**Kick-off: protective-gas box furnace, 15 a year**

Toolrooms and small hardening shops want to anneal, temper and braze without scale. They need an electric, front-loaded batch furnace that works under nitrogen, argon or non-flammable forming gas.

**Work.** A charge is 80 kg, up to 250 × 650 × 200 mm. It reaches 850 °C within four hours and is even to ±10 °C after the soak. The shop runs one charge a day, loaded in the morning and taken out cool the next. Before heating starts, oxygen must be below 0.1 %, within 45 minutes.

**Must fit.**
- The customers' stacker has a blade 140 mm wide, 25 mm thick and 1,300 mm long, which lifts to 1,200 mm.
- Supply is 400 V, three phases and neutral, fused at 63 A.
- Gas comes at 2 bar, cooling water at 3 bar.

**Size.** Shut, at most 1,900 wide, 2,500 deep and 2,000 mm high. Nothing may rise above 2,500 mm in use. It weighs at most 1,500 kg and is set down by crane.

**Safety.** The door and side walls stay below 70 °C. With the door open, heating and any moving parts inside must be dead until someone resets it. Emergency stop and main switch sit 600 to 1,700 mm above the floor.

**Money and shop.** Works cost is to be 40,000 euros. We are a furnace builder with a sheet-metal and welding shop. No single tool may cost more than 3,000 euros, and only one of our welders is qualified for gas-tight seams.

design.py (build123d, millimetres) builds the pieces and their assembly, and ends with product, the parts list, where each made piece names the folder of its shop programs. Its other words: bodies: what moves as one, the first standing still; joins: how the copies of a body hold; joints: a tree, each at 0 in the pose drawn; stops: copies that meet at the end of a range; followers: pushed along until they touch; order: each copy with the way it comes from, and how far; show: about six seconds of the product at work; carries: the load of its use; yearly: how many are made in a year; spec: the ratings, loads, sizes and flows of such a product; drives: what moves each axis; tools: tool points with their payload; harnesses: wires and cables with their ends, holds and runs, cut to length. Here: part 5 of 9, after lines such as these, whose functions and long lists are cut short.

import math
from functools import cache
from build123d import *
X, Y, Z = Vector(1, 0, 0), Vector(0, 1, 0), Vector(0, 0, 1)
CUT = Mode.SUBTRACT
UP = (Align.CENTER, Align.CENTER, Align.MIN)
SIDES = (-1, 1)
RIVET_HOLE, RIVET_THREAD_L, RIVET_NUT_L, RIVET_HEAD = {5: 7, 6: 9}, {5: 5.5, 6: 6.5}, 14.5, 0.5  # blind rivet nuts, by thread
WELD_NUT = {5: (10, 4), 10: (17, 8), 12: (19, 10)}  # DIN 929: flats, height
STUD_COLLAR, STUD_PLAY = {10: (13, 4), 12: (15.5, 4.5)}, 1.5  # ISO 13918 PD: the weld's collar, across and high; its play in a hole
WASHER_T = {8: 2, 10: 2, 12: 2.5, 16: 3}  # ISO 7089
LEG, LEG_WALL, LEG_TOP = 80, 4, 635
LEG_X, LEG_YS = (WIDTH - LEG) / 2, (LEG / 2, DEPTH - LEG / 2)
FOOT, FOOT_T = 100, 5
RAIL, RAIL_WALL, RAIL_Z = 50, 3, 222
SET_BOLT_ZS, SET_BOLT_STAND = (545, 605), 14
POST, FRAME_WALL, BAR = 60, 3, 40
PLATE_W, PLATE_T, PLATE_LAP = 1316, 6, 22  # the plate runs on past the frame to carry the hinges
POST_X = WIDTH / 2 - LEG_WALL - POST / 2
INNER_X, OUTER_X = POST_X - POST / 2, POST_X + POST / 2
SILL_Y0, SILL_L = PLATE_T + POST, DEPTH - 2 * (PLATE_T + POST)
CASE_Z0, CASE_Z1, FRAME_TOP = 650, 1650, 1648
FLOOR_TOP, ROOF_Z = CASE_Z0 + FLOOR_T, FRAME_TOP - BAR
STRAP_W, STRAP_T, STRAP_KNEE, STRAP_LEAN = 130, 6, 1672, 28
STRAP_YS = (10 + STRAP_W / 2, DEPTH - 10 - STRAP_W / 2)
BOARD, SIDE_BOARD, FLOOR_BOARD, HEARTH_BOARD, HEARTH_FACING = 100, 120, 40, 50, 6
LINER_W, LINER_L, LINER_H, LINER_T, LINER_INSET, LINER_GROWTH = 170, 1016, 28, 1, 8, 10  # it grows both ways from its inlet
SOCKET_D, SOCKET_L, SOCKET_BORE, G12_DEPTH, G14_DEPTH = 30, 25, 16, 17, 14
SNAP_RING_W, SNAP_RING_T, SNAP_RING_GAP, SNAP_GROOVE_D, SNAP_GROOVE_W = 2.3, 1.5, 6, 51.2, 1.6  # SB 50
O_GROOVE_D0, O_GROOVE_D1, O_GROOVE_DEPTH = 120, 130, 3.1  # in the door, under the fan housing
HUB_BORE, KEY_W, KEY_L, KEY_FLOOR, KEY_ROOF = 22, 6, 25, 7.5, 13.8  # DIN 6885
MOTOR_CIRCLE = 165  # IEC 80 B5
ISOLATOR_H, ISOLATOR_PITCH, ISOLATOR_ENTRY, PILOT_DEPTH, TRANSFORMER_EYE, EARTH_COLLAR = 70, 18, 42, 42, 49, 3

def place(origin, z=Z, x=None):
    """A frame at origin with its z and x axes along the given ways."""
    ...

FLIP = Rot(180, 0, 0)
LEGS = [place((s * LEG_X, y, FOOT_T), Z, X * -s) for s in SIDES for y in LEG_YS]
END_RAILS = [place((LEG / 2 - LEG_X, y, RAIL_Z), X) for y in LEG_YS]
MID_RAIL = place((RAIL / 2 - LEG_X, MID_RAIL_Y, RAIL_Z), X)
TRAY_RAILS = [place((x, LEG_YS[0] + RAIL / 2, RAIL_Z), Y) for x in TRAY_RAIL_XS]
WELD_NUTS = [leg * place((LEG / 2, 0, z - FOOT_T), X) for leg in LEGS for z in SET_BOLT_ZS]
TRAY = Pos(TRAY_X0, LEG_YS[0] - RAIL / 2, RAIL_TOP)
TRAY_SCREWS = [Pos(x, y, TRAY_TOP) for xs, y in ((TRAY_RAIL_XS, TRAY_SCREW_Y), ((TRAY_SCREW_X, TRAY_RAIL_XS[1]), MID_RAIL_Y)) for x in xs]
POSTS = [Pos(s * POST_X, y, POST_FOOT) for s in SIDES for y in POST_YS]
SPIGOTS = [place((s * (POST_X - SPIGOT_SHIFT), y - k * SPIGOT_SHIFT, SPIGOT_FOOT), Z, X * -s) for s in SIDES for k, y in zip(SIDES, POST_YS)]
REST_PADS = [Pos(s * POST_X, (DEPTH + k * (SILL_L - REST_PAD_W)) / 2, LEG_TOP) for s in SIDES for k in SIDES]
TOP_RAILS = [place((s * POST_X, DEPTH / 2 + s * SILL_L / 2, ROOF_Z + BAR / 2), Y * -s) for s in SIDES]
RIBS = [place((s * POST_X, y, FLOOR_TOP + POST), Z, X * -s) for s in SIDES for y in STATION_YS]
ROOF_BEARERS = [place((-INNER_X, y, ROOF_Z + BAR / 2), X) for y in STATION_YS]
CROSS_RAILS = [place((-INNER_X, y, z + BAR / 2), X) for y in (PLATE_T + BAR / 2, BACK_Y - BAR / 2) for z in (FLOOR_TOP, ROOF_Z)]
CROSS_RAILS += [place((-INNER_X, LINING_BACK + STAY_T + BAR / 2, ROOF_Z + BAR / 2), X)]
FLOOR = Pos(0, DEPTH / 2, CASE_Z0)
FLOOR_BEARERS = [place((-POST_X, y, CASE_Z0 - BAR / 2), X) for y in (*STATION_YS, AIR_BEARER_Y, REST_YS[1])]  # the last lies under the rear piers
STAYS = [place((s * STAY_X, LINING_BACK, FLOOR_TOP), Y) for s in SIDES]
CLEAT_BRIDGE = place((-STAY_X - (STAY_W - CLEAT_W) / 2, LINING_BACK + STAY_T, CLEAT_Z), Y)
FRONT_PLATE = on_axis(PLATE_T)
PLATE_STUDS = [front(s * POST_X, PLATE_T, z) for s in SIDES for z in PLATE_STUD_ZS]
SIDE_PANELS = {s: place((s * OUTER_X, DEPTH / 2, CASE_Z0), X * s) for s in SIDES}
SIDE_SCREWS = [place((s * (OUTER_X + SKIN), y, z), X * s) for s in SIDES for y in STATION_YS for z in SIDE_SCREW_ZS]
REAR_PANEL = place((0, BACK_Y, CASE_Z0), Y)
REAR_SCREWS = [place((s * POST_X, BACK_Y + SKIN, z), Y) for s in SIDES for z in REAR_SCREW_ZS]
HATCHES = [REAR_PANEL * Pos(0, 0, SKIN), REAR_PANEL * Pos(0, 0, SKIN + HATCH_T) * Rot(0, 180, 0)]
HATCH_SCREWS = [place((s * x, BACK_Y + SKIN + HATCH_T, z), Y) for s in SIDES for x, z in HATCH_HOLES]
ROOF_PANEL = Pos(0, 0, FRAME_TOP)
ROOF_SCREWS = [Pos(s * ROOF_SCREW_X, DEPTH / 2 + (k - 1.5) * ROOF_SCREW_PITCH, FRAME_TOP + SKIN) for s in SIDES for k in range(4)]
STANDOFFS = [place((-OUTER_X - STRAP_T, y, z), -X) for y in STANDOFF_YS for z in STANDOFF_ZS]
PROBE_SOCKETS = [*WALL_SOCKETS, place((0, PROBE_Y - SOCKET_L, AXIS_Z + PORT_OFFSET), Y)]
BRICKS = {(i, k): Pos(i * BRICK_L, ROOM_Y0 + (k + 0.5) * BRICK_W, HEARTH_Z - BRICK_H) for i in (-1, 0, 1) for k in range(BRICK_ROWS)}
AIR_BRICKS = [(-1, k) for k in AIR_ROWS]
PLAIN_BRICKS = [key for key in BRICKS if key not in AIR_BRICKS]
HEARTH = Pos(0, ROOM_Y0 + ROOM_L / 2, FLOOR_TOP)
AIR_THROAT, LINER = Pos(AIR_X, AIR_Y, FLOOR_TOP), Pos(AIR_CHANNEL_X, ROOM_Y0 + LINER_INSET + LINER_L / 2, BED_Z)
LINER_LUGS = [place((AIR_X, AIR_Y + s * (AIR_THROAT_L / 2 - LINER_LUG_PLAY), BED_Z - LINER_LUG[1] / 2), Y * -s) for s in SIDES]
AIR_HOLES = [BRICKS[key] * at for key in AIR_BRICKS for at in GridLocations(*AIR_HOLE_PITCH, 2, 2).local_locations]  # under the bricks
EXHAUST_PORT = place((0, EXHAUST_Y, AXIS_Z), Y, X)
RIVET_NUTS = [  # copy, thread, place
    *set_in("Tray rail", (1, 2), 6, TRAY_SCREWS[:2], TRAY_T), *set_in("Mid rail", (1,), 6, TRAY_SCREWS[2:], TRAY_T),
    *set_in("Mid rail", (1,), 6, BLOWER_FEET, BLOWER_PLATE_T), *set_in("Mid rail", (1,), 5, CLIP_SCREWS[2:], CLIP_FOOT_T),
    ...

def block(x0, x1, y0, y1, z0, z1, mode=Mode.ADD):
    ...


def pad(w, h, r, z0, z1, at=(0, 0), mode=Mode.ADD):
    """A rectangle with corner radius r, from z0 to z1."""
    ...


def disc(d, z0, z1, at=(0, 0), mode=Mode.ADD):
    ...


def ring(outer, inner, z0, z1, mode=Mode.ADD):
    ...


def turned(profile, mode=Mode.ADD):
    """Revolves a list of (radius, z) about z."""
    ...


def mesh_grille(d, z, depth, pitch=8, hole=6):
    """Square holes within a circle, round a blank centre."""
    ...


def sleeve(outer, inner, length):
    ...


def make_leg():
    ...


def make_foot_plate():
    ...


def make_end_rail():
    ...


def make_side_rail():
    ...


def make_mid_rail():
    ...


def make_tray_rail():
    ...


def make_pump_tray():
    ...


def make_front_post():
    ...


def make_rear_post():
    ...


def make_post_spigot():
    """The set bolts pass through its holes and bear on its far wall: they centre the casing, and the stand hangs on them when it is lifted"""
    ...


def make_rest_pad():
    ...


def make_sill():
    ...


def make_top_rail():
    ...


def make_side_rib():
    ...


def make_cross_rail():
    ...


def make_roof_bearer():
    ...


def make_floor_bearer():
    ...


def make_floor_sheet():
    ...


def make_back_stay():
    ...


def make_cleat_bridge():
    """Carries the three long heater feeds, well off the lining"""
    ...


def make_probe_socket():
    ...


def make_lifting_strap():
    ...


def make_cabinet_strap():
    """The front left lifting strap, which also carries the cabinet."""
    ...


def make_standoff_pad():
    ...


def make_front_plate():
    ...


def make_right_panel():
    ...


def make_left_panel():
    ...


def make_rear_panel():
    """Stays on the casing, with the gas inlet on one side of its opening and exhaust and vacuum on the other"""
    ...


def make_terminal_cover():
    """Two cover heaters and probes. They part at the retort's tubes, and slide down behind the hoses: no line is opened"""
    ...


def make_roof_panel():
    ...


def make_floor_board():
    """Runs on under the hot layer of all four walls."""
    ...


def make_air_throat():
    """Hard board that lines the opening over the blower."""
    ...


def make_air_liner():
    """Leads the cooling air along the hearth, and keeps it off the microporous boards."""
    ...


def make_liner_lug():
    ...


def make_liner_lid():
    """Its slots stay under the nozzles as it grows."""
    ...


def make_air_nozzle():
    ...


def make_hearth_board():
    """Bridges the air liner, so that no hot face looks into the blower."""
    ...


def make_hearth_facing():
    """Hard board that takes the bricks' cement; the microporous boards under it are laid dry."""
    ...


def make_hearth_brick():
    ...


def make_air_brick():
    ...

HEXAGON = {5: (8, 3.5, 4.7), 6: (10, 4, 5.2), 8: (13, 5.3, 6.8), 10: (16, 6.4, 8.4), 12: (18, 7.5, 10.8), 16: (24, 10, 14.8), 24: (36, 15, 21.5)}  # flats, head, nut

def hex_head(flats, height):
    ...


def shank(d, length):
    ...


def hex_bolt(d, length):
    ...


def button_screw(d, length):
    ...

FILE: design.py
@cache
def ribbed_screw(length):
    with BuildPart() as screw:  # ISO 7380-2 M6; ribs under the flange lock it and bite through paint
        add(button_screw(6, length))
        disc(13.6, 0, 1.2)
    return screw.part


@cache
def flange_bolt(d, length):
    flats, (flange, edge, height) = HEXAGON[d][0], {6: (14.2, 1.1, 6.6), 8: (18, 1.2, 8.1)}[d]
    with BuildPart() as bolt:  # DIN 6921; teeth under the flange lock it
        hex_head(flats, height)
        turned([(0, 0), (flange / 2, 0), (flange / 2, edge), (0.45 * flats, 2 * edge), (0, 2 * edge)])
        shank(d, length)
    return bolt.part


@cache
def rivet_nut(d):
    body, neck, shoulder = RIVET_HOLE[d] / 2, 0.4 * RIVET_HOLE[d], RIVET_THREAD_L[d] - RIVET_NUT_L
    with BuildPart() as nut:  # once set, its knurled neck is folded to a collar behind the wall
        turned([(d / 2, -RIVET_NUT_L), (body - 0.4, -RIVET_NUT_L), (body, 0.4 - RIVET_NUT_L), (body, -RIVET_HEAD), (body + RIVET_HEAD, 0),
                (neck, 0), (neck, shoulder), (d / 2, shoulder)])
    return nut.part


@cache
def hex_nut(d, height=None):
    with BuildPart() as nut:  # ISO 4032; ISO 4035 with a height
        hex_head(HEXAGON[d][0], height or HEXAGON[d][2])
        Hole(d / 2)
    return nut.part


@cache
def make_hinge_nut():
    flats, _, height = HEXAGON[16]
    with BuildPart() as nut:  # ISO 7040 M16
        hex_head(flats, height)
        turned([(0, height), (11.3, height), (9.6, 19.6), (0, 19.6)])  # nylon insert
        Hole(8)
    return nut.part


@cache
def make_dome_nut():
    with BuildPart() as nut:  # DIN 1587 M12
        disc(17.1, 9, 24)
        fillet(nut.edges().group_by(Axis.Z)[-1], 8.3)
        hex_head(18, 9.6)
        disc(12, 0, 14.4, mode=CUT)
    return nut.part


@cache
def washer(bore, outside, t):
    return sleeve(outside, bore, t)


@cache
def pin(d, length):
    with BuildPart() as dowel:
        disc(d, 0, length)
        chamfer(dowel.edges().group_by(Axis.Z)[-1], d / 12)
    return dowel.part


@cache
def weld_stud(d, length):
    with BuildPart() as stud:  # ISO 13918 PD, as welded
        add(pin(d, length))
        disc(STUD_COLLAR[d][0], 0, STUD_COLLAR[d][1])
    return stud.part


@cache
def set_screw(d, length):
    with BuildPart() as screw:  # ISO 4026
        disc(d, 0, length)
        chamfer(screw.edges().group_by(Axis.Z)[0], 0.15 * d)
        with BuildSketch(Plane.XY.offset(length)):
            RegularPolygon(d / 4, 6, major_radius=False)
        extrude(amount=-0.6 * d, mode=CUT)
    return screw.part


@cache
def weld_nut(d):
    with BuildPart() as nut:
        hex_head(*WELD_NUT[d])
        Hole(d / 2)
    return nut.part


@cache
def make_isolator_screw():
    with BuildPart() as screw:
        disc(8, 0, 2.2)
        shank(4, 12)
    return screw.part


def make_housing_o_ring():
    with BuildPart() as seal:
        Torus(O_GROOVE_D0 / 2 + 2, 2)
    return seal.part


def make_bush_ring():
    with BuildPart() as snap_ring:
        ring(SNAP_GROOVE_D, SNAP_GROOVE_D - 2 * SNAP_RING_W, -SNAP_RING_T, 0)
        block(-SNAP_RING_GAP / 2, SNAP_RING_GAP / 2, 0, SNAP_GROOVE_D, -SNAP_RING_T, 0, CUT)
    return snap_ring.part


@cache
def parallel_key(length):
    with BuildPart() as key:  # DIN 6885 A
        with BuildSketch():
            SlotOverall(length, KEY_W, rotation=90)
        extrude(amount=KEY_W)
    return key.part


# Bought units, to their catalogue sizes

IEC_MOTOR_P = 200  # flange diameter
IEC_MOTOR_LA = 11  # flange thickness
IEC_MOTOR_HOLE = 12  # thread of the holes in B14, clear hole in B5
IEC_MOTOR_N = 130  # spigot diameter j6
IEC_MOTOR_T = 3.5  # spigot height
IEC_MOTOR_NECK = 137  # diameter behind the flange
IEC_MOTOR_D = 19  # shaft diameter
IEC_MOTOR_E = 40  # shaft length from the flange's face
IEC_MOTOR_F = 6  # key width
IEC_MOTOR_GA = 21.5  # shaft's underside to the key's top
IEC_MOTOR_KEY = 30  # key length
IEC_MOTOR_TAP = 6  # centre thread in the shaft's end
IEC_MOTOR_AC = 156  # housing diameter over the fins
IEC_MOTOR_LB = 295  # length behind the flange's face, with the brake
IEC_MOTOR_BRAKE = 58  # length of the brake, under the cowl
IEC_MOTOR_AD = 116  # axis to the top of the terminal box
IEC_MOTOR_BOX = 75  # terminal box width and length
IEC_MOTOR_ENTRY = (IEC_MOTOR_BOX / 2 + 3, (IEC_MOTOR_AD + IEC_MOTOR_AC / 2) / 2 - 4, -0.19 * IEC_MOTOR_AC - IEC_MOTOR_LA - 0.62 * IEC_MOTOR_BOX)  # mouth of the cable entry
IEC_MOTOR_SMALL_ENTRY = Vector(IEC_MOTOR_ENTRY) + Z * 24  # that of the two auxiliary terminals


def make_iec_motor_housing():
    front, back = -0.19 * IEC_MOTOR_AC - IEC_MOTOR_LA, -IEC_MOTOR_LB + 0.4 * IEC_MOTOR_AC + IEC_MOTOR_BRAKE  # the finned part
    with BuildPart() as housing:
        with BuildSketch(Plane.XY.offset(front)):
            Circle(IEC_MOTOR_AC * 0.44)
            with PolarLocations(IEC_MOTOR_AC * 0.45, 36):
                Rectangle(IEC_MOTOR_AC * 0.1, IEC_MOTOR_AC * 0.018)
            Circle(IEC_MOTOR_AC / 2, mode=Mode.INTERSECT)
        extrude(amount=back - front)
        disc(0.8 * IEC_MOTOR_AC, back - IEC_MOTOR_BRAKE, back)  # brake
        with Locations((0, 0, front)):
            Cylinder(IEC_MOTOR_AC * 0.48, IEC_MOTOR_AC * 0.12, align=(Align.CENTER, Align.CENTER, Align.MAX))  # front shield
            Cylinder(IEC_MOTOR_NECK / 2, -front, align=(Align.CENTER, Align.CENTER, Align.MIN))
        with Locations((0, 0, -IEC_MOTOR_LA / 2)):
            Cylinder(IEC_MOTOR_P / 2, IEC_MOTOR_LA)
        with Locations((0, 0, IEC_MOTOR_T / 2)):
            Cylinder(IEC_MOTOR_N / 2, IEC_MOTOR_T)
        with PolarLocations(MOTOR_CIRCLE / 2, 4, 45):
            Cylinder(IEC_MOTOR_HOLE / 2, 2 * IEC_MOTOR_LA, mode=Mode.SUBTRACT)
        with Locations((0, IEC_MOTOR_AD - 1, front - IEC_MOTOR_BOX * 0.62)):
            Box(IEC_MOTOR_BOX, IEC_MOTOR_AD - IEC_MOTOR_AC * 0.4, IEC_MOTOR_BOX, align=(Align.CENTER, Align.MAX, Align.CENTER))  # terminal box
        with Locations((0, IEC_MOTOR_AD - 4, front - IEC_MOTOR_BOX * 0.62)):
            Box(IEC_MOTOR_BOX + 4, 8, IEC_MOTOR_BOX + 4)  # its lid
            with GridLocations(IEC_MOTOR_BOX - 10, 0.1, 2, 1):
                with Locations((0, 4, IEC_MOTOR_BOX / 2 - 5), (0, 4, 5 - IEC_MOTOR_BOX / 2)):
                    Box(6, 2, 6, mode=Mode.SUBTRACT)  # screws, sunk
        with Locations(place(IEC_MOTOR_ENTRY, -X)):
            Cylinder(IEC_MOTOR_AD * 0.08, 6, align=UP)  # cable entry
        with Locations(place(IEC_MOTOR_SMALL_ENTRY, -X)):
            Cylinder(IEC_MOTOR_AD * 0.06, 6, align=UP)
        Cylinder(IEC_MOTOR_D / 2 + 0.1, 3 * IEC_MOTOR_LB, mode=Mode.SUBTRACT)
    return housing.part


def make_iec_motor_cowl():
    with BuildPart() as cowl:
        with Locations((0, 0, -IEC_MOTOR_LB)):
            Cylinder(IEC_MOTOR_AC / 2, IEC_MOTOR_AC * 0.4 + IEC_MOTOR_BRAKE, align=(Align.CENTER, Align.CENTER, Align.MIN))
        fillet(cowl.edges().group_by(Axis.Z)[0], IEC_MOTOR_AC * 0.05)
        with Locations((0, 0, 3 - IEC_MOTOR_LB)):
            Cylinder(IEC_MOTOR_AC * 0.47, IEC_MOTOR_AC, align=(Align.CENTER, Align.CENTER, Align.MIN), mode=Mode.SUBTRACT)
        mesh_grille(0.74 * IEC_MOTOR_AC, -IEC_MOTOR_LB, 4)
        disc(6, -IEC_MOTOR_LB, 4 - IEC_MOTOR_LB, mode=CUT)
    return cowl.part


def make_iec_motor_shaft():
    with BuildPart() as shaft:
        with Locations((0, 0, IEC_MOTOR_E)):
            Cylinder(IEC_MOTOR_D / 2, IEC_MOTOR_E + IEC_MOTOR_LB - 0.1 * IEC_MOTOR_AC, align=(Align.CENTER, Align.CENTER, Align.MAX))
        chamfer(shaft.edges().group_by(Axis.Z)[-1], IEC_MOTOR_D * 0.05)
        with Locations((0, IEC_MOTOR_GA - IEC_MOTOR_D / 2, IEC_MOTOR_E / 2)):
            Box(IEC_MOTOR_F, IEC_MOTOR_D / 2, IEC_MOTOR_KEY, align=(Align.CENTER, Align.MAX, Align.CENTER))  # key
        with Locations((0, 0, IEC_MOTOR_E)):
            Cylinder(IEC_MOTOR_TAP / 2, 4 * IEC_MOTOR_TAP, mode=Mode.SUBTRACT)
        with Locations((0, 0, -IEC_MOTOR_LB + 0.2 * IEC_MOTOR_AC)):
            Cylinder(IEC_MOTOR_AC * 0.1, IEC_MOTOR_AC * 0.16)  # fan
            with PolarLocations(IEC_MOTOR_AC * 0.22, 7):
                Box(IEC_MOTOR_AC * 0.28, 3, IEC_MOTOR_AC * 0.16)
    return shaft.part


THRUST_BALL_BEARING_BORE = 20  # bore of the shaft washer
THRUST_BALL_BEARING_OD = 35  # outside diameter of the housing washer
THRUST_BALL_BEARING_H = 10  # height
THRUST_BALL_BEARING_HB = 21  # bore of the housing washer, clear of the shaft
THRUST_BALL_BEARING_R = 0.3  # smallest corner radius of the washers
THRUST_BALL_BEARING_BALL = 5.556  # ball diameter
THRUST_BALL_BEARING_N = 13  # balls


def thrust_ball_bearing_helper(bore, outside):
    with BuildPart() as washer:
        Cylinder(outside / 2, (THRUST_BALL_BEARING_H - 0.55 * THRUST_BALL_BEARING_BALL) / 2, align=(Align.CENTER, Align.CENTER, Align.MIN))
        Cylinder(bore / 2, THRUST_BALL_BEARING_H, mode=Mode.SUBTRACT)
        fillet(washer.edges().filter_by(GeomType.CIRCLE).group_by(Axis.Z)[0], THRUST_BALL_BEARING_R)
        with Locations((0, 0, THRUST_BALL_BEARING_H / 2 + 0.02 * THRUST_BALL_BEARING_BALL - 0.02)):
            Torus((THRUST_BALL_BEARING_BORE + THRUST_BALL_BEARING_OD) / 4, 0.52 * THRUST_BALL_BEARING_BALL, mode=Mode.SUBTRACT)  # the groove that the balls run in
    return washer.part


@cache
def make_thrust_ball_bearing_housing_washer():
    return thrust_ball_bearing_helper(THRUST_BALL_BEARING_HB, THRUST_BALL_BEARING_OD)


@cache
def make_thrust_ball_bearing_balls():
    with BuildPart() as balls:
        Cylinder((THRUST_BALL_BEARING_BORE + THRUST_BALL_BEARING_OD) / 4 + 0.58 * THRUST_BALL_BEARING_BALL, 0.35 * THRUST_BALL_BEARING_BALL)  # the cage
        Cylinder((THRUST_BALL_BEARING_BORE + THRUST_BALL_BEARING_OD) / 4 - 0.58 * THRUST_BALL_BEARING_BALL, THRUST_BALL_BEARING_H, mode=Mode.SUBTRACT)
        with PolarLocations((THRUST_BALL_BEARING_BORE + THRUST_BALL_BEARING_OD) / 4, THRUST_BALL_BEARING_N):
            Sphere(THRUST_BALL_BEARING_BALL / 2)
    return Pos(0, 0, THRUST_BALL_BEARING_H / 2) * balls.part


@cache
def make_thrust_ball_bearing_shaft_washer():
    return Location((0, 0, THRUST_BALL_BEARING_H), (180, 0, 0)) * thrust_ball_bearing_helper(THRUST_BALL_BEARING_BORE, THRUST_BALL_BEARING_OD - 0.2)


SINTERED_BUSH_FLANGED_BORE = 20  # shaft diameter
SINTERED_BUSH_FLANGED_OD = 26.04  # outside diameter, 26 r7
SINTERED_BUSH_FLANGED_L = 15  # length in all, flange included
SINTERED_BUSH_FLANGED_FLANGE = 32  # flange diameter
SINTERED_BUSH_FLANGED_T = 3  # flange thickness
SINTERED_BUSH_FLANGED_CH = 0.6  # chamfers


@cache
def make_sintered_bush_flanged_bush():
    with BuildPart() as bush:
        with Locations((0, 0, SINTERED_BUSH_FLANGED_T - SINTERED_BUSH_FLANGED_L)):
            Cylinder(SINTERED_BUSH_FLANGED_OD / 2, SINTERED_BUSH_FLANGED_L, align=(Align.CENTER, Align.CENTER, Align.MIN))
        Cylinder(SINTERED_BUSH_FLANGED_FLANGE / 2, SINTERED_BUSH_FLANGED_T, align=(Align.CENTER, Align.CENTER, Align.MIN))
        Cylinder(SINTERED_BUSH_FLANGED_BORE / 2, 3 * SINTERED_BUSH_FLANGED_L, mode=Mode.SUBTRACT)
        rims = bush.edges().filter_by(GeomType.CIRCLE).group_by(Axis.Z)
        chamfer(rims[0] + rims[-1], SINTERED_BUSH_FLANGED_CH)
    return bush.part


SHAFT_SEAL_D = 35  # shaft diameter
SHAFT_SEAL_OD = 47  # outer diameter, of the housing's bore
SHAFT_SEAL_W = 8  # width
SHAFT_SEAL_FIT = 0.08  # oversize of its steel case


@cache
def make_shaft_seal_seal():
    """Its lip points to the room, whose pressure closes it while the retort is evacuated."""
    r, case, w = SHAFT_SEAL_D / 2, (SHAFT_SEAL_OD + SHAFT_SEAL_FIT) / 2, SHAFT_SEAL_W
    lip = [(r + 2.6, 2), (r + 1, 3.6), (r + 1, w - 1.5), (r, w - 1.5), (r, 3.2), (r + 2, 1.2), (r + 2, 0)]
    with BuildPart() as seal:
        turned([(case, 0), (case, w - 1), (case - 0.4, w), (case - 2, w), (case - 2, 2), *lip])
    return seal.part


EXTERNAL_CIRCLIP_T = 1.5  # ring thickness
EXTERNAL_CIRCLIP_LUG = 5  # height of the lugs, across the ring
EXTERNAL_CIRCLIP_B = 3.5  # ring's width opposite the gap
EXTERNAL_CIRCLIP_HOLE = 2  # plier holes
EXTERNAL_CIRCLIP_WIDE = 4  # width of a lug, along the ring
EXTERNAL_CIRCLIP_GROOVE = 28.6  # groove diameter
EXTERNAL_CIRCLIP_GAP = 4.2  # gap between the lugs, fitted


def make_external_circlip_ring():
    inner = EXTERNAL_CIRCLIP_GROOVE / 2  # it sits on the groove's floor
    across = EXTERNAL_CIRCLIP_GAP / 2 + EXTERNAL_CIRCLIP_WIDE / 2  # from the middle to a plier hole
    with BuildPart() as ring:
        with BuildSketch() as flat:
            with Locations((0, 0.2 * EXTERNAL_CIRCLIP_B)):
                Circle(inner + 0.8 * EXTERNAL_CIRCLIP_B)  # off centre: the ring thins towards its lugs
            with Locations((-across, -0.6 * inner), (across, -0.6 * inner)):
                Rectangle(EXTERNAL_CIRCLIP_WIDE, inner + EXTERNAL_CIRCLIP_LUG, align=(Align.CENTER, Align.MAX))
            Circle(inner + EXTERNAL_CIRCLIP_LUG, mode=Mode.INTERSECT)
            Circle(inner, mode=Mode.SUBTRACT)
            Rectangle(EXTERNAL_CIRCLIP_GAP, inner + 2 * EXTERNAL_CIRCLIP_LUG, align=(Align.CENTER, Align.MAX), mode=Mode.SUBTRACT)
            fillet(flat.vertices(), 0.15 * EXTERNAL_CIRCLIP_B)
            down = math.sqrt((inner + EXTERNAL_CIRCLIP_LUG - EXTERNAL_CIRCLIP_HOLE) ** 2 - across**2)
            with Locations((-across, -down), (across, -down)):
                Circle(EXTERNAL_CIRCLIP_HOLE / 2, mode=Mode.SUBTRACT)  # for the pliers
        extrude(amount=EXTERNAL_CIRCLIP_T)
    return ring.part


INTERNAL_CIRCLIP_T = 2  # ring thickness
INTERNAL_CIRCLIP_LUG = 7.3  # height of the lugs, across the ring
INTERNAL_CIRCLIP_B = 5.5  # ring's width opposite the gap
INTERNAL_CIRCLIP_HOLE = 2.5  # plier holes
INTERNAL_CIRCLIP_GROOVE = 65  # groove diameter
INTERNAL_CIRCLIP_GAP = 8.1  # gap between the lugs, fitted


def make_internal_circlip_ring():
    outer = INTERNAL_CIRCLIP_GROOVE / 2  # it presses on the groove's floor
    reach, across = outer - INTERNAL_CIRCLIP_LUG + INTERNAL_CIRCLIP_HOLE, INTERNAL_CIRCLIP_GAP / 2 + INTERNAL_CIRCLIP_HOLE  # a plier hole from the middle of the ring, and of the gap
    turn = math.asin(across / reach)
    with BuildPart() as ring:
        with BuildSketch() as flat:
            Circle(outer + INTERNAL_CIRCLIP_B)
            with Locations((0, -0.2 * INTERNAL_CIRCLIP_B)):
                Circle(outer - 0.8 * INTERNAL_CIRCLIP_B, mode=Mode.SUBTRACT)  # off centre: the ring thins towards its lugs
            with Locations(Location((0, 0, 0), (0, 0, math.degrees(turn)))):
                with Locations((-INTERNAL_CIRCLIP_GAP / 4, -outer)):
                    Rectangle(2 * INTERNAL_CIRCLIP_HOLE + INTERNAL_CIRCLIP_GAP / 2, 2 * INTERNAL_CIRCLIP_LUG)
            mirror(about=Plane.YZ)
            Circle(outer, mode=Mode.INTERSECT)
            Rectangle(INTERNAL_CIRCLIP_GAP, 2 * outer, align=(Align.CENTER, Align.MAX), mode=Mode.SUBTRACT)
            fillet(flat.vertices(), 0.2 * INTERNAL_CIRCLIP_B)
            with Locations(*[(side * across, -reach * math.cos(turn)) for side in (-1, 1)]):
                Circle(INTERNAL_CIRCLIP_HOLE / 2, mode=Mode.SUBTRACT)  # for the pliers
        extrude(amount=INTERNAL_CIRCLIP_T)
    return ring.part


SPRING_PIN_D = 3  # nominal diameter: that of the drilled hole
SPRING_PIN_L = 24  # length
SPRING_PIN_WALL = 0.6  # wall thickness
SPRING_PIN_CHAMFER = 0.6  # length of the tapered ends
SPRING_PIN_SLOT = 0.36  # slot width, fitted


@cache
def make_spring_pin_pin():
    with BuildPart() as pin:
        with Locations((0, 0, -SPRING_PIN_L / 2)):
            Cylinder(SPRING_PIN_D / 2, SPRING_PIN_L)
            chamfer(pin.edges().filter_by(GeomType.CIRCLE), SPRING_PIN_CHAMFER, 0.5 * SPRING_PIN_WALL)
            Cylinder(SPRING_PIN_D / 2 - SPRING_PIN_WALL, SPRING_PIN_L, mode=Mode.SUBTRACT)
        with Locations((0, -SPRING_PIN_D / 2, -SPRING_PIN_L / 2)):
            Box(SPRING_PIN_SLOT, SPRING_PIN_D, SPRING_PIN_L, mode=Mode.SUBTRACT)
    return pin.part


FLANGE_NUT_D = 10  # thread, major diameter
FLANGE_NUT_S = 15  # across flats
FLANGE_NUT_M = 10  # height with the flange
FLANGE_NUT_DC = 21.8  # flange diameter
FLANGE_NUT_EDGE = 1.5  # flange thickness at its edge
FLANGE_NUT_TEETH = 24  # teeth under the flange
FLANGE_NUT_TOOTH = 0.35  # depth of the teeth at the edge


@cache
def make_flange_nut_nut():
    up = (Align.CENTER, Align.CENTER, Align.MIN)
    with BuildPart() as nut:
        with BuildSketch():
            RegularPolygon(FLANGE_NUT_S / 2, 6, major_radius=False)
        extrude(amount=FLANGE_NUT_M)
        Cone(0.475 * FLANGE_NUT_S + 1.732 * FLANGE_NUT_M, 0.475 * FLANGE_NUT_S, FLANGE_NUT_M, align=up, mode=Mode.INTERSECT)  # takes the top corners off
        Cylinder(FLANGE_NUT_DC / 2, FLANGE_NUT_EDGE, align=up)
        with Locations((0, 0, FLANGE_NUT_EDGE)):
            Cone(FLANGE_NUT_DC / 2, FLANGE_NUT_S / 2, 0.22 * (FLANGE_NUT_DC - FLANGE_NUT_S), align=up)  # the flange slopes up to the flats
        Cylinder(FLANGE_NUT_D / 2, FLANGE_NUT_M, align=up, mode=Mode.SUBTRACT)
        Cone(0.55 * FLANGE_NUT_D, 0.5 * FLANGE_NUT_D, 0.05 * FLANGE_NUT_D, align=up, mode=Mode.SUBTRACT)
    # one gap between teeth: steep on the side that bites when the nut turns loose
    with BuildPart() as gap:
        for r in (0.3 * FLANGE_NUT_DC, 0.55 * FLANGE_NUT_DC):
            wide = 5.6 * r / FLANGE_NUT_TEETH
            with BuildSketch(Plane.YZ.offset(r)):
                Polygon((0, -0.01), (wide, -0.01), (0, 2 * FLANGE_NUT_TOOTH * r / FLANGE_NUT_DC), align=None)
        loft()
    with BuildPart() as cut:
        add(nut.part)
        with PolarLocations(0, FLANGE_NUT_TEETH):
            add(gap.part, mode=Mode.SUBTRACT)
    return cut.part


THERMOCOUPLE_D = 15  # sheath diameter
THERMOCOUPLE_L = 500  # sheath's tip from the shoulder
THERMOCOUPLE_TD = 20.955  # thread, major diameter
THERMOCOUPLE_TL = 14  # thread length
THERMOCOUPLE_AF = 27  # hexagon
THERMOCOUPLE_HEAD = 72  # terminal head's diameter
THERMOCOUPLE_UP = 110  # height above the shoulder


@cache
def make_thermocouple_probe():
    with BuildPart() as probe:
        Cylinder(THERMOCOUPLE_D / 2, THERMOCOUPLE_L, align=(Align.CENTER, Align.CENTER, Align.MAX))
        Cylinder(THERMOCOUPLE_TD / 2, THERMOCOUPLE_TL, align=(Align.CENTER, Align.CENTER, Align.MAX))
        with BuildSketch():
            RegularPolygon(THERMOCOUPLE_AF / 2, 6, major_radius=False)
        extrude(amount=0.4 * THERMOCOUPLE_AF)
        Cylinder(THERMOCOUPLE_AF * 0.22, THERMOCOUPLE_UP - THERMOCOUPLE_HEAD * 0.7, align=(Align.CENTER, Align.CENTER, Align.MIN))  # neck
        with Locations((0, 0, THERMOCOUPLE_UP)):
            Cylinder(THERMOCOUPLE_HEAD / 2, THERMOCOUPLE_HEAD * 0.7, align=(Align.CENTER, Align.CENTER, Align.MAX))
        fillet(probe.edges().sort_by(Axis.Z)[-1], 10)
        with Locations(Location((0, 0, THERMOCOUPLE_UP - THERMOCOUPLE_HEAD * 0.45), (0, 90, 0))):
            Cylinder(12, THERMOCOUPLE_HEAD / 2 + 22, align=(Align.CENTER, Align.CENTER, Align.MIN))  # cable gland M20
    return probe.part


BALL_VALVE_D = 20.955  # thread, major diameter
BALL_VALVE_BORE = 15  # bore
BALL_VALVE_L = 55  # length, end to end
BALL_VALVE_DEEP = 13  # depth of the female thread
BALL_VALVE_AF = 26  # hexagon, across flats
BALL_VALVE_BALL = 21.0  # ball diameter
BALL_VALVE_STEM = 8  # stem diameter
BALL_VALVE_H = 44  # from the pipe's axis to the handle's top
BALL_VALVE_REACH = 92  # from the stem's axis to the lever's end


def make_ball_valve_body():
    with BuildPart() as body:
        with Locations(Rotation(0, 90, 0)):
            Cylinder(BALL_VALVE_BALL / 2 + 2.5, BALL_VALVE_L - 2 * BALL_VALVE_DEEP - 1)
        chamfer(body.edges().filter_by(GeomType.CIRCLE), 1.5)
        for side in (-1, 1):
            with BuildSketch(Plane.YZ.offset(side * BALL_VALVE_L / 2)):
                RegularPolygon(BALL_VALVE_AF / 2, 6, major_radius=False)
            extrude(amount=-side * (BALL_VALVE_DEEP + 1))
        Cylinder(BALL_VALVE_STEM / 2 + 3.5, 0.66 * BALL_VALVE_H, align=(Align.CENTER, Align.CENTER, Align.MIN))  # the stem's neck
        with Locations(Rotation(0, 90, 0)):
            Cylinder(BALL_VALVE_BORE / 2, BALL_VALVE_L, mode=Mode.SUBTRACT)
        with Locations(*[Location((side * (BALL_VALVE_L - BALL_VALVE_DEEP) / 2, 0, 0), (0, 90, 0)) for side in (-1, 1)]):
            Cylinder(BALL_VALVE_D / 2, BALL_VALVE_DEEP, mode=Mode.SUBTRACT)
        Sphere(BALL_VALVE_BALL / 2 + 0.15, mode=Mode.SUBTRACT)
        Cylinder(BALL_VALVE_STEM / 2 + 0.1, BALL_VALVE_H, align=(Align.CENTER, Align.CENTER, Align.MIN), mode=Mode.SUBTRACT)
    return body.part


def make_ball_valve_handle():
    low, thick, wide = 0.66 * BALL_VALVE_H + 0.3, 0.05 * BALL_VALVE_H + 0.5, 1.6 * BALL_VALVE_STEM + 3
    with BuildPart() as handle:
        Sphere(BALL_VALVE_BALL / 2)
        Cylinder(BALL_VALVE_STEM / 2, low + 2 * thick + 2, align=(Align.CENTER, Align.CENTER, Align.MIN))
        with Locations(Rotation(0, 90, 0)):
            Cylinder(BALL_VALVE_BORE / 2, BALL_VALVE_L, mode=Mode.SUBTRACT)
        with BuildSketch(Plane.XZ):  # the lever from the side: a cranked strip
            with BuildLine():
                lever = Polyline((-wide / 2, low + thick / 2), (wide * 0.7, low + thick / 2), (wide * 0.7 + 0.3 * BALL_VALVE_H, BALL_VALVE_H - thick), (BALL_VALVE_REACH - 1, BALL_VALVE_H - thick))
            trace(lever, thick)
        extrude(amount=wide / 2, both=True)
        with BuildSketch(Plane.YZ.offset(wide * 0.7 + 0.36 * BALL_VALVE_H)):  # the plastic sleeve
            with Locations((0, BALL_VALVE_H - thick)):
                RectangleRounded(wide + 3, 2 * thick, 0.9 * thick)
        extrude(amount=BALL_VALVE_REACH - wide * 0.7 - 0.36 * BALL_VALVE_H)
        with BuildSketch(Plane.XY.offset(low + thick)):  # the nut
            RegularPolygon(0.8 * BALL_VALVE_STEM, 6, major_radius=False)
        extrude(amount=0.55 * BALL_VALVE_STEM)
    return handle.part


PRESSURE_GAUGE_D = 62  # outside diameter of the case
PRESSURE_GAUGE_DEPTH = 27.5  # depth of the case
PRESSURE_GAUGE_TD = 13.16  # thread diameter
PRESSURE_GAUGE_PITCH = 1.337  # thread pitch
PRESSURE_GAUGE_TL = 13  # length of the stud with its tip
PRESSURE_GAUGE_TIP = 2  # length of the tip that centres the washer
PRESSURE_GAUGE_TIPD = 5  # diameter of the tip
PRESSURE_GAUGE_SW = 14  # across the spanner flats
PRESSURE_GAUGE_C = 40.5  # height of the dial's middle above the thread's shoulder
PRESSURE_GAUGE_A = 9.5  # from the thread's axis to the back of the case
PRESSURE_GAUGE_REST = -33.75  # pointer at zero, anticlockwise from the top


def make_pressure_gauge_stem():
    down, up = (Align.CENTER, Align.CENTER, Align.MAX), (Align.CENTER, Align.CENTER, Align.MIN)
    with BuildPart() as stem:
        Box(PRESSURE_GAUGE_SW, PRESSURE_GAUGE_SW, PRESSURE_GAUGE_C, align=up)  # the spanner flats
        with Locations(Location((0, 0, PRESSURE_GAUGE_C), (90, 0, 0))):
            Cylinder(PRESSURE_GAUGE_D / 2 - 1, 3 * PRESSURE_GAUGE_SW, mode=Mode.SUBTRACT)  # the case sits on it
        Cylinder(PRESSURE_GAUGE_TD / 2, PRESSURE_GAUGE_TL - PRESSURE_GAUGE_TIP, align=down)
        chamfer(stem.edges().group_by(Axis.Z)[0], PRESSURE_GAUGE_PITCH / 2)
        Cylinder(PRESSURE_GAUGE_TIPD / 2, PRESSURE_GAUGE_TL, align=down)
        Cylinder(PRESSURE_GAUGE_TIPD / 4, PRESSURE_GAUGE_TL + 2, align=down, mode=Mode.SUBTRACT)
    return stem.part


def make_pressure_gauge_case():
    up = (Align.CENTER, Align.CENTER, Align.MIN)
    front = PRESSURE_GAUGE_DEPTH - PRESSURE_GAUGE_A
    with BuildPart(Plane((0, 0, PRESSURE_GAUGE_C), (1, 0, 0), (0, -1, 0))) as case:
        with Locations((0, 0, -PRESSURE_GAUGE_A)):
            Cylinder(PRESSURE_GAUGE_D / 2 - 1, PRESSURE_GAUGE_DEPTH, align=up)
        fillet(case.edges().group_by(Axis.Y)[-1], 2)
        with Locations((0, 0, front - 6)):
            Cylinder(PRESSURE_GAUGE_D / 2, 6, align=up)  # the ring that holds the window
        fillet(case.edges().group_by(Axis.Y)[0], 0.9)
        with Locations((0, 0, front - 5)):
            Cylinder(PRESSURE_GAUGE_D / 2 - 2.5, 5, align=up, mode=Mode.SUBTRACT)
    return case.part


def make_pressure_gauge_dial():
    with BuildPart() as dial:
        with BuildSketch(Plane((0, PRESSURE_GAUGE_A - PRESSURE_GAUGE_DEPTH + 5, PRESSURE_GAUGE_C), (1, 0, 0), (0, -1, 0))):
            Circle(PRESSURE_GAUGE_D / 2 - 2.6)
            with PolarLocations(PRESSURE_GAUGE_D * 0.385, 33, -45, 270, endpoint=True):
                Rectangle(PRESSURE_GAUGE_D * 0.03, PRESSURE_GAUGE_D * 0.005, mode=Mode.SUBTRACT)
            with PolarLocations(PRESSURE_GAUGE_D * 0.37, 9, -45, 270, endpoint=True):
                Rectangle(PRESSURE_GAUGE_D * 0.06, PRESSURE_GAUGE_D * 0.012, mode=Mode.SUBTRACT)
        extrude(amount=0.5)
    return dial.part


def make_pressure_gauge_pointer():
    with BuildPart() as pointer:
        with BuildSketch(Plane((0, PRESSURE_GAUGE_A - PRESSURE_GAUGE_DEPTH + 4.3, PRESSURE_GAUGE_C), (1, 0, 0), (0, -1, 0))):
            Circle(PRESSURE_GAUGE_D * 0.05)
            with Locations(Location((0, 0, 0), (0, 0, PRESSURE_GAUGE_REST))):
                Polygon((-1.5, -8), (1.5, -8), (0.25, 22), (-0.25, 22), align=None)
        extrude(amount=0.5)
    return pointer.part


CABINET_FAN_FILTER_W = 148.5  # grille, width and height
CABINET_FAN_FILTER_CUT = 124  # square cut-out
CABINET_FAN_FILTER_FRONT = 16  # height over the wall
CABINET_FAN_FILTER_BACK = 75  # depth behind the wall's outer face
CABINET_FAN_FILTER_FAN = 115  # fan diameter

def make_cabinet_fan_filter_grille():
    with BuildPart() as grille:
        Box(CABINET_FAN_FILTER_W, CABINET_FAN_FILTER_W, CABINET_FAN_FILTER_FRONT, align=(Align.CENTER, Align.CENTER, Align.MIN))
        chamfer(grille.edges().group_by(Axis.Z)[-1], CABINET_FAN_FILTER_FRONT * 0.4)
        Box(CABINET_FAN_FILTER_CUT - 1, CABINET_FAN_FILTER_CUT - 1, 18, align=(Align.CENTER, Align.CENTER, Align.MAX))
        Box(CABINET_FAN_FILTER_FAN + 8, CABINET_FAN_FILTER_FAN + 8, CABINET_FAN_FILTER_BACK, align=(Align.CENTER, Align.CENTER, Align.MAX))
        with Locations((0, 0, -CABINET_FAN_FILTER_BACK)):
            Cylinder(CABINET_FAN_FILTER_FAN / 2, CABINET_FAN_FILTER_BACK - 14, align=(Align.CENTER, Align.CENTER, Align.MIN), mode=Mode.SUBTRACT)
            Cylinder(CABINET_FAN_FILTER_FAN / 5, CABINET_FAN_FILTER_BACK - 14, align=(Align.CENTER, Align.CENTER, Align.MIN))  # motor
        with Locations((0, 0, CABINET_FAN_FILTER_FRONT)):
            with GridLocations(1, 12, 1, int(CABINET_FAN_FILTER_CUT * 0.85 // 12)):
                Box(CABINET_FAN_FILTER_CUT * 0.85, 6, CABINET_FAN_FILTER_FRONT, mode=Mode.SUBTRACT)  # louvres
    return grille.part


EMERGENCY_STOP_D = 22  # threaded body in the hole
EMERGENCY_STOP_COLLAR = 29.5  # collar diameter
EMERGENCY_STOP_COLLAR_H = 11  # collar height
EMERGENCY_STOP_HEAD = 40  # mushroom head diameter
EMERGENCY_STOP_HEAD_H = 19  # head height
EMERGENCY_STOP_RISE = 39  # head's top above the panel, without a key
EMERGENCY_STOP_TRAVEL = 5  # travel to the latch
EMERGENCY_STOP_PANEL = 3  # panel thickness that it is drawn for
EMERGENCY_STOP_MAX_PANEL = 5  # thickest panel
EMERGENCY_STOP_NUT = 29  # fixing ring diameter
EMERGENCY_STOP_NUT_H = 6  # fixing ring height
EMERGENCY_STOP_DEEP = 47  # depth behind the panel's front, without solder tabs
EMERGENCY_STOP_BLOCK_W = 10  # width of one contact block
EMERGENCY_STOP_BLOCK_L = 38  # length of the contact blocks
EMERGENCY_STOP_BLOCKS = 2  # contact blocks side by side
EMERGENCY_STOP_SCREW = 5.5  # head of a terminal screw, turned from behind


def contact_coupling(mode):
    """The beaded spigot that the contact blocks snap on to."""
    top = -EMERGENCY_STOP_MAX_PANEL - EMERGENCY_STOP_NUT_H - 2
    turned([(0, top), (8, top), (8, top - 2), (8.5, top - 2), (7.5, top - 4), (0, top - 4)], mode)


def make_emergency_stop_body():
    with BuildPart() as body:
        Cylinder(EMERGENCY_STOP_COLLAR / 2, EMERGENCY_STOP_COLLAR_H, align=(Align.CENTER, Align.CENTER, Align.MIN))
        fillet(body.edges().group_by(Axis.Z)[-1], 1.2)
        Cylinder(EMERGENCY_STOP_D / 2, EMERGENCY_STOP_MAX_PANEL + EMERGENCY_STOP_NUT_H + 2, rotation=(180, 0, 0), align=(Align.CENTER, Align.CENTER, Align.MIN))
        with Locations((0, 0, EMERGENCY_STOP_COLLAR_H)):
            Cylinder(0.41 * EMERGENCY_STOP_D + 0.15, 2 * EMERGENCY_STOP_TRAVEL + 2, mode=Mode.SUBTRACT)  # the head's stem slides here
        contact_coupling(Mode.ADD)
    return body.part


def make_emergency_stop_head():
    with BuildPart() as head:
        with Locations((0, 0, EMERGENCY_STOP_RISE - EMERGENCY_STOP_HEAD_H / 2)):
            Cylinder(EMERGENCY_STOP_HEAD / 2, EMERGENCY_STOP_HEAD_H)
        fillet(head.edges().group_by(Axis.Z)[-1], 0.5 * EMERGENCY_STOP_HEAD_H)
        fillet(head.edges().group_by(Axis.Z)[0], 1.5)
        with Locations((0, 0, EMERGENCY_STOP_COLLAR_H - 0.8)):
            Cylinder(0.41 * EMERGENCY_STOP_D, EMERGENCY_STOP_RISE - EMERGENCY_STOP_COLLAR_H - 2, align=(Align.CENTER, Align.CENTER, Align.MIN))
        with BuildSketch(Plane.XY.offset(EMERGENCY_STOP_RISE)):  # arrows that show the way to turn
            for a in (0, 120, 240):
                SlotArc(CenterArc((0, 0), 0.19 * EMERGENCY_STOP_HEAD, a, 60), 0.035 * EMERGENCY_STOP_HEAD)
                with Locations(Rot(0, 0, a) * Pos(0.19 * EMERGENCY_STOP_HEAD, 0) * Rot(0, 0, 30)):
                    RegularPolygon(0.07 * EMERGENCY_STOP_HEAD, 3)
        extrude(amount=-0.7, mode=Mode.SUBTRACT)
    return head.part


def make_emergency_stop_nut():
    with BuildPart() as nut:
        with Locations((0, 0, -EMERGENCY_STOP_PANEL - EMERGENCY_STOP_NUT_H / 2)):
            Cylinder(EMERGENCY_STOP_NUT / 2, EMERGENCY_STOP_NUT_H)
            with PolarLocations(EMERGENCY_STOP_NUT / 2, 12):
                Cylinder(0.05 * EMERGENCY_STOP_NUT, EMERGENCY_STOP_NUT_H, mode=Mode.SUBTRACT)
            Cylinder(EMERGENCY_STOP_D / 2, EMERGENCY_STOP_NUT_H, mode=Mode.SUBTRACT)
    return nut.part


def make_emergency_stop_contacts():
    top = -EMERGENCY_STOP_MAX_PANEL - EMERGENCY_STOP_NUT_H - 2
    with BuildPart() as contacts:
        with Locations((0, 0, top - 3)):
            Box(EMERGENCY_STOP_COLLAR, EMERGENCY_STOP_COLLAR, 6)  # coupling on the body's end
        fillet(contacts.edges().filter_by(Axis.Z), 2)
        contact_coupling(CUT)
        with Locations((0, 0, (top - 6 - EMERGENCY_STOP_DEEP) / 2)):
            with GridLocations(EMERGENCY_STOP_BLOCK_W, 0, EMERGENCY_STOP_BLOCKS, 1):
                Box(EMERGENCY_STOP_BLOCK_W - 0.3, EMERGENCY_STOP_BLOCK_L, EMERGENCY_STOP_DEEP + top - 6)
        with GridLocations(EMERGENCY_STOP_BLOCK_W, EMERGENCY_STOP_BLOCK_L, EMERGENCY_STOP_BLOCKS, 2):
            with Locations((0, 0, 8 - EMERGENCY_STOP_DEEP)):
                Box(4.5, 12, 4.5, mode=Mode.SUBTRACT)  # the wire goes in at the block's end
        with GridLocations(EMERGENCY_STOP_BLOCK_W, EMERGENCY_STOP_BLOCK_L - 10, EMERGENCY_STOP_BLOCKS, 2):
            with Locations((0, 0, -EMERGENCY_STOP_DEEP)):
                Cylinder(EMERGENCY_STOP_SCREW / 2 + 0.5, 6, mode=Mode.SUBTRACT)
            with Locations((0, 0, 2.2 - EMERGENCY_STOP_DEEP)):
                Cylinder(EMERGENCY_STOP_SCREW / 2, 2.4)  # terminal screw, sunk
            with Locations((0, 0, 1 - EMERGENCY_STOP_DEEP)):
                Box(EMERGENCY_STOP_SCREW, 1, 1.6, mode=Mode.SUBTRACT)
    return contacts.part


ROTARY_CAM_SWITCH_A = 64  # front plate, square
ROTARY_CAM_SWITCH_PLATE = 6  # front plate thickness
ROTARY_CAM_SWITCH_E = 48  # fixing holes apart, both ways
ROTARY_CAM_SWITCH_SCREW = 4  # fixing screw
ROTARY_CAM_SWITCH_CENTRE = 12  # panel hole for the shaft
ROTARY_CAM_SWITCH_PANEL = 2  # panel thickness that it is drawn for
ROTARY_CAM_SWITCH_B = 58  # switch body, square
ROTARY_CAM_SWITCH_BASE = 22  # depth of the indexing part behind the panel
ROTARY_CAM_SWITCH_GRIP = 44  # knob's grip length
ROTARY_CAM_SWITCH_KNOB_D = 38  # knob's disc
ROTARY_CAM_SWITCH_KNOB_H = 26  # knob height above the plate
ROTARY_CAM_SWITCH_ANGLES = [-90, 0]  # knob angles of the positions, clockwise from the top


def make_rotary_cam_switch_plate():
    with BuildPart() as plate:
        with Locations((0, 0, ROTARY_CAM_SWITCH_PLATE / 2)):
            Box(ROTARY_CAM_SWITCH_A, ROTARY_CAM_SWITCH_A, ROTARY_CAM_SWITCH_PLATE)
        fillet(plate.edges().filter_by(Axis.Z), 3)
        fillet(plate.edges().group_by(Axis.Z)[-1], 1)
        with Locations((0, 0, ROTARY_CAM_SWITCH_PLATE)):
            Cylinder(ROTARY_CAM_SWITCH_KNOB_D / 2 + 0.5, 3, mode=Mode.SUBTRACT)  # the knob's seat
            for a in ROTARY_CAM_SWITCH_ANGLES:  # a mark for each position
                with Locations(Location((0, 0, 0), (0, 0, -a))):
                    with Locations((0, ROTARY_CAM_SWITCH_KNOB_D / 2 + 2.8, 0)):
                        Box(1, 3, 0.8, mode=Mode.SUBTRACT)
        Cylinder(ROTARY_CAM_SWITCH_CENTRE / 2 - 1, 4 * ROTARY_CAM_SWITCH_PLATE, mode=Mode.SUBTRACT)
        with GridLocations(ROTARY_CAM_SWITCH_E, ROTARY_CAM_SWITCH_E, 2, 2):
            Cylinder(ROTARY_CAM_SWITCH_SCREW / 2 + 0.1, 4 * ROTARY_CAM_SWITCH_PLATE, mode=Mode.SUBTRACT)
            with Locations((0, 0, ROTARY_CAM_SWITCH_PLATE)):
                Cylinder(ROTARY_CAM_SWITCH_SCREW + 0.1, 5, mode=Mode.SUBTRACT)
    return plate.part


def make_rotary_cam_switch_body():
    with BuildPart() as body:
        with Locations((0, 0, -ROTARY_CAM_SWITCH_PANEL - ROTARY_CAM_SWITCH_BASE / 2)):
            Box(ROTARY_CAM_SWITCH_B, ROTARY_CAM_SWITCH_B, ROTARY_CAM_SWITCH_BASE)
        fillet(body.edges().filter_by(Axis.Z), 4)
        pad(3 * ISOLATOR_PITCH, ISOLATOR_H, 2, -ISOLATOR_ENTRY - 18, -ROTARY_CAM_SWITCH_PANEL - ROTARY_CAM_SWITCH_BASE)  # the three poles
        with Locations((0, 0, -ISOLATOR_ENTRY)):
            with GridLocations(ISOLATOR_PITCH, ISOLATOR_H, 3, 2):
                Box(8, 24, 8, mode=CUT)
        with Locations((0, 0, -ROTARY_CAM_SWITCH_PANEL)):
            Cylinder(ROTARY_CAM_SWITCH_CENTRE / 2 - 2, 2 * ROTARY_CAM_SWITCH_PLATE + 1, mode=Mode.SUBTRACT)  # the shaft's socket
            with GridLocations(ROTARY_CAM_SWITCH_E, ROTARY_CAM_SWITCH_E, 2, 2):
                Cylinder(ROTARY_CAM_SWITCH_SCREW / 2 + 0.03, 24, mode=Mode.SUBTRACT)  # threads for the fixing screws, 12 deep
    return body.part


def make_rotary_cam_switch_knob():
    with BuildPart() as knob:
        with Locations((0, 0, ROTARY_CAM_SWITCH_PLATE + 1)):
            Cylinder(ROTARY_CAM_SWITCH_KNOB_D / 2, 4.6)
        with BuildSketch(Plane.XY.offset(ROTARY_CAM_SWITCH_PLATE + 3)):
            SlotOverall(ROTARY_CAM_SWITCH_GRIP, 0.27 * ROTARY_CAM_SWITCH_KNOB_D, rotation=90)
        extrude(amount=ROTARY_CAM_SWITCH_KNOB_H - 3, taper=3)
        fillet(knob.edges().group_by(Axis.Z)[-1], 1)
        with Locations((0, 0.3 * ROTARY_CAM_SWITCH_GRIP, ROTARY_CAM_SWITCH_PLATE + ROTARY_CAM_SWITCH_KNOB_H)):
            Box(1.2, 0.3 * ROTARY_CAM_SWITCH_GRIP, 0.8, mode=Mode.SUBTRACT)  # pointer line
        with Locations((0, 0, -ROTARY_CAM_SWITCH_PANEL / 2)):
            Cylinder(ROTARY_CAM_SWITCH_CENTRE / 2 - 2.1, 2 * ROTARY_CAM_SWITCH_PLATE + ROTARY_CAM_SWITCH_PANEL)  # shaft into the switch
    return knob.part


if __name__ == "__main__":
    assembly = Compound(children=[
        *[at * make_leg() for at in LEGS],  # Leg
        *[at * Pos(0, 0, -FOOT_T) * make_foot_plate() for at in LEGS],  # Foot plate
        *[at * make_end_rail() for at in END_RAILS],  # End rail
        *[place((s * LEG_X, LEG, RAIL_Z), Y) * make_side_rail() for s in SIDES],  # Side rail
        MID_RAIL * make_mid_rail(),  # Mid rail-1
        *[at * make_tray_rail() for at in TRAY_RAILS],  # Tray rail
        *[at * weld_nut(12) for at in WELD_NUTS],  # Weld nut
        *[at * Pos(0, 0, SET_BOLT_STAND) * hex_bolt(12, 80) for at in WELD_NUTS],  # Set bolt
        TRAY * make_pump_tray(),  # Pump tray-1
        *[at * ribbed_screw(20) for at in TRAY_SCREWS],  # Tray screw
        *[at * rivet_nut(d) for host, d, at in RIVET_NUTS if d == 6],  # Rivet nut
        *[at * rivet_nut(d) for host, d, at in RIVET_NUTS if d == 5],  # Small rivet nut

        *[at * make_front_post() for at in POSTS[::2]],  # Front post
        *[at * make_rear_post() for at in POSTS[1::2]],  # Rear post
        *[at * make_post_spigot() for at in SPIGOTS],  # Post spigot
        *[at * make_rest_pad() for at in REST_PADS],  # Rest pad
        *[place((s * POST_X, SILL_Y0, FLOOR_TOP + POST / 2), Y) * make_sill() for s in SIDES],  # Sill
        *[at * make_top_rail() for at in TOP_RAILS],  # Top rail
        *[at * make_side_rib() for at in RIBS],  # Side rib
        *[at * make_cross_rail() for at in CROSS_RAILS],  # Cross rail
        *[at * make_roof_bearer() for at in ROOF_BEARERS],  # Roof bearer
        *[at * make_floor_bearer() for at in FLOOR_BEARERS],  # Floor bearer
        FLOOR * make_floor_sheet(),  # Floor sheet-1
        *[at * make_back_stay() for at in STAYS],  # Back stay
        CLEAT_BRIDGE * make_cleat_bridge(),  # Cleat bridge-1
        *[at * make_probe_socket() for at in [*PROBE_SOCKETS, EXHAUST_PORT * Pos(0, 0, -SOCKET_L)]],  # Probe socket
        place((-OUTER_X, STRAP_YS[0], CASE_Z0), Z, -X) * make_cabinet_strap(),  # Cabinet strap-1
        *[place((s * OUTER_X, STRAP_YS[k], CASE_Z0), Z, X * s) * make_lifting_strap() for s, k in ((-1, 1), (1, 0), (1, 1))],  # Lifting strap
        *[at * Pos(0, 0, -STRAP_T) * make_standoff_pad() for at in STANDOFFS[2:]],  # Standoff pad
        *[at * Pos(0, 0, -STRAP_T) * FLIP * weld_nut(10) for at in STANDOFFS],  # Standoff nut
        FRONT_PLATE * make_front_plate(),  # Front plate-1
        *[at * weld_stud(12, 20) for at in PLATE_STUDS],  # Plate stud
        *[at * Pos(0, 0, PLATE_T) * washer(13, 24, WASHER_T[12]) for at in PLATE_STUDS],  # Plate washer
        *[at * Pos(0, 0, PLATE_T + WASHER_T[12]) * make_dome_nut() for at in PLATE_STUDS],  # Dome nut
        SIDE_PANELS[-1] * make_left_panel(),  # Left panel-1
        SIDE_PANELS[1] * make_right_panel(),  # Right panel-1
        REAR_PANEL * make_rear_panel(),  # Rear panel-1
        *[at * make_terminal_cover() for at in HATCHES],  # Terminal cover
        ROOF_PANEL * make_roof_panel(),  # Roof panel-1
        *[at * ribbed_screw(16) for at in SIDE_SCREWS + REAR_SCREWS + ROOF_SCREWS + HATCH_SCREWS],  # Panel screw

        HEARTH * make_floor_board(),  # Floor board-1
        AIR_THROAT * make_air_throat(),  # Air throat-1
        LINER * make_air_liner(),  # Air liner-1
        *[at * make_liner_lug() for at in LINER_LUGS],  # Liner lug
        LINER * Pos(0, 0, LINER_H) * make_liner_lid(),  # Liner lid-1
        HEARTH * Pos(0, 0, FLOOR_BOARD) * make_hearth_board(),  # Hearth board-1
        HEARTH * Pos(0, 0, FLOOR_BOARD + HEARTH_BOARD) * make_hearth_facing(),  # Hearth facing-1
        *[at * FLIP * make_air_nozzle() for at in AIR_HOLES],  # Air nozzle
        *[BRICKS[key] * make_hearth_brick() for key in PLAIN_BRICKS],  # Hearth brick
        *[BRICKS[key] * make_air_brick() for key in AIR_BRICKS],  # Air brick
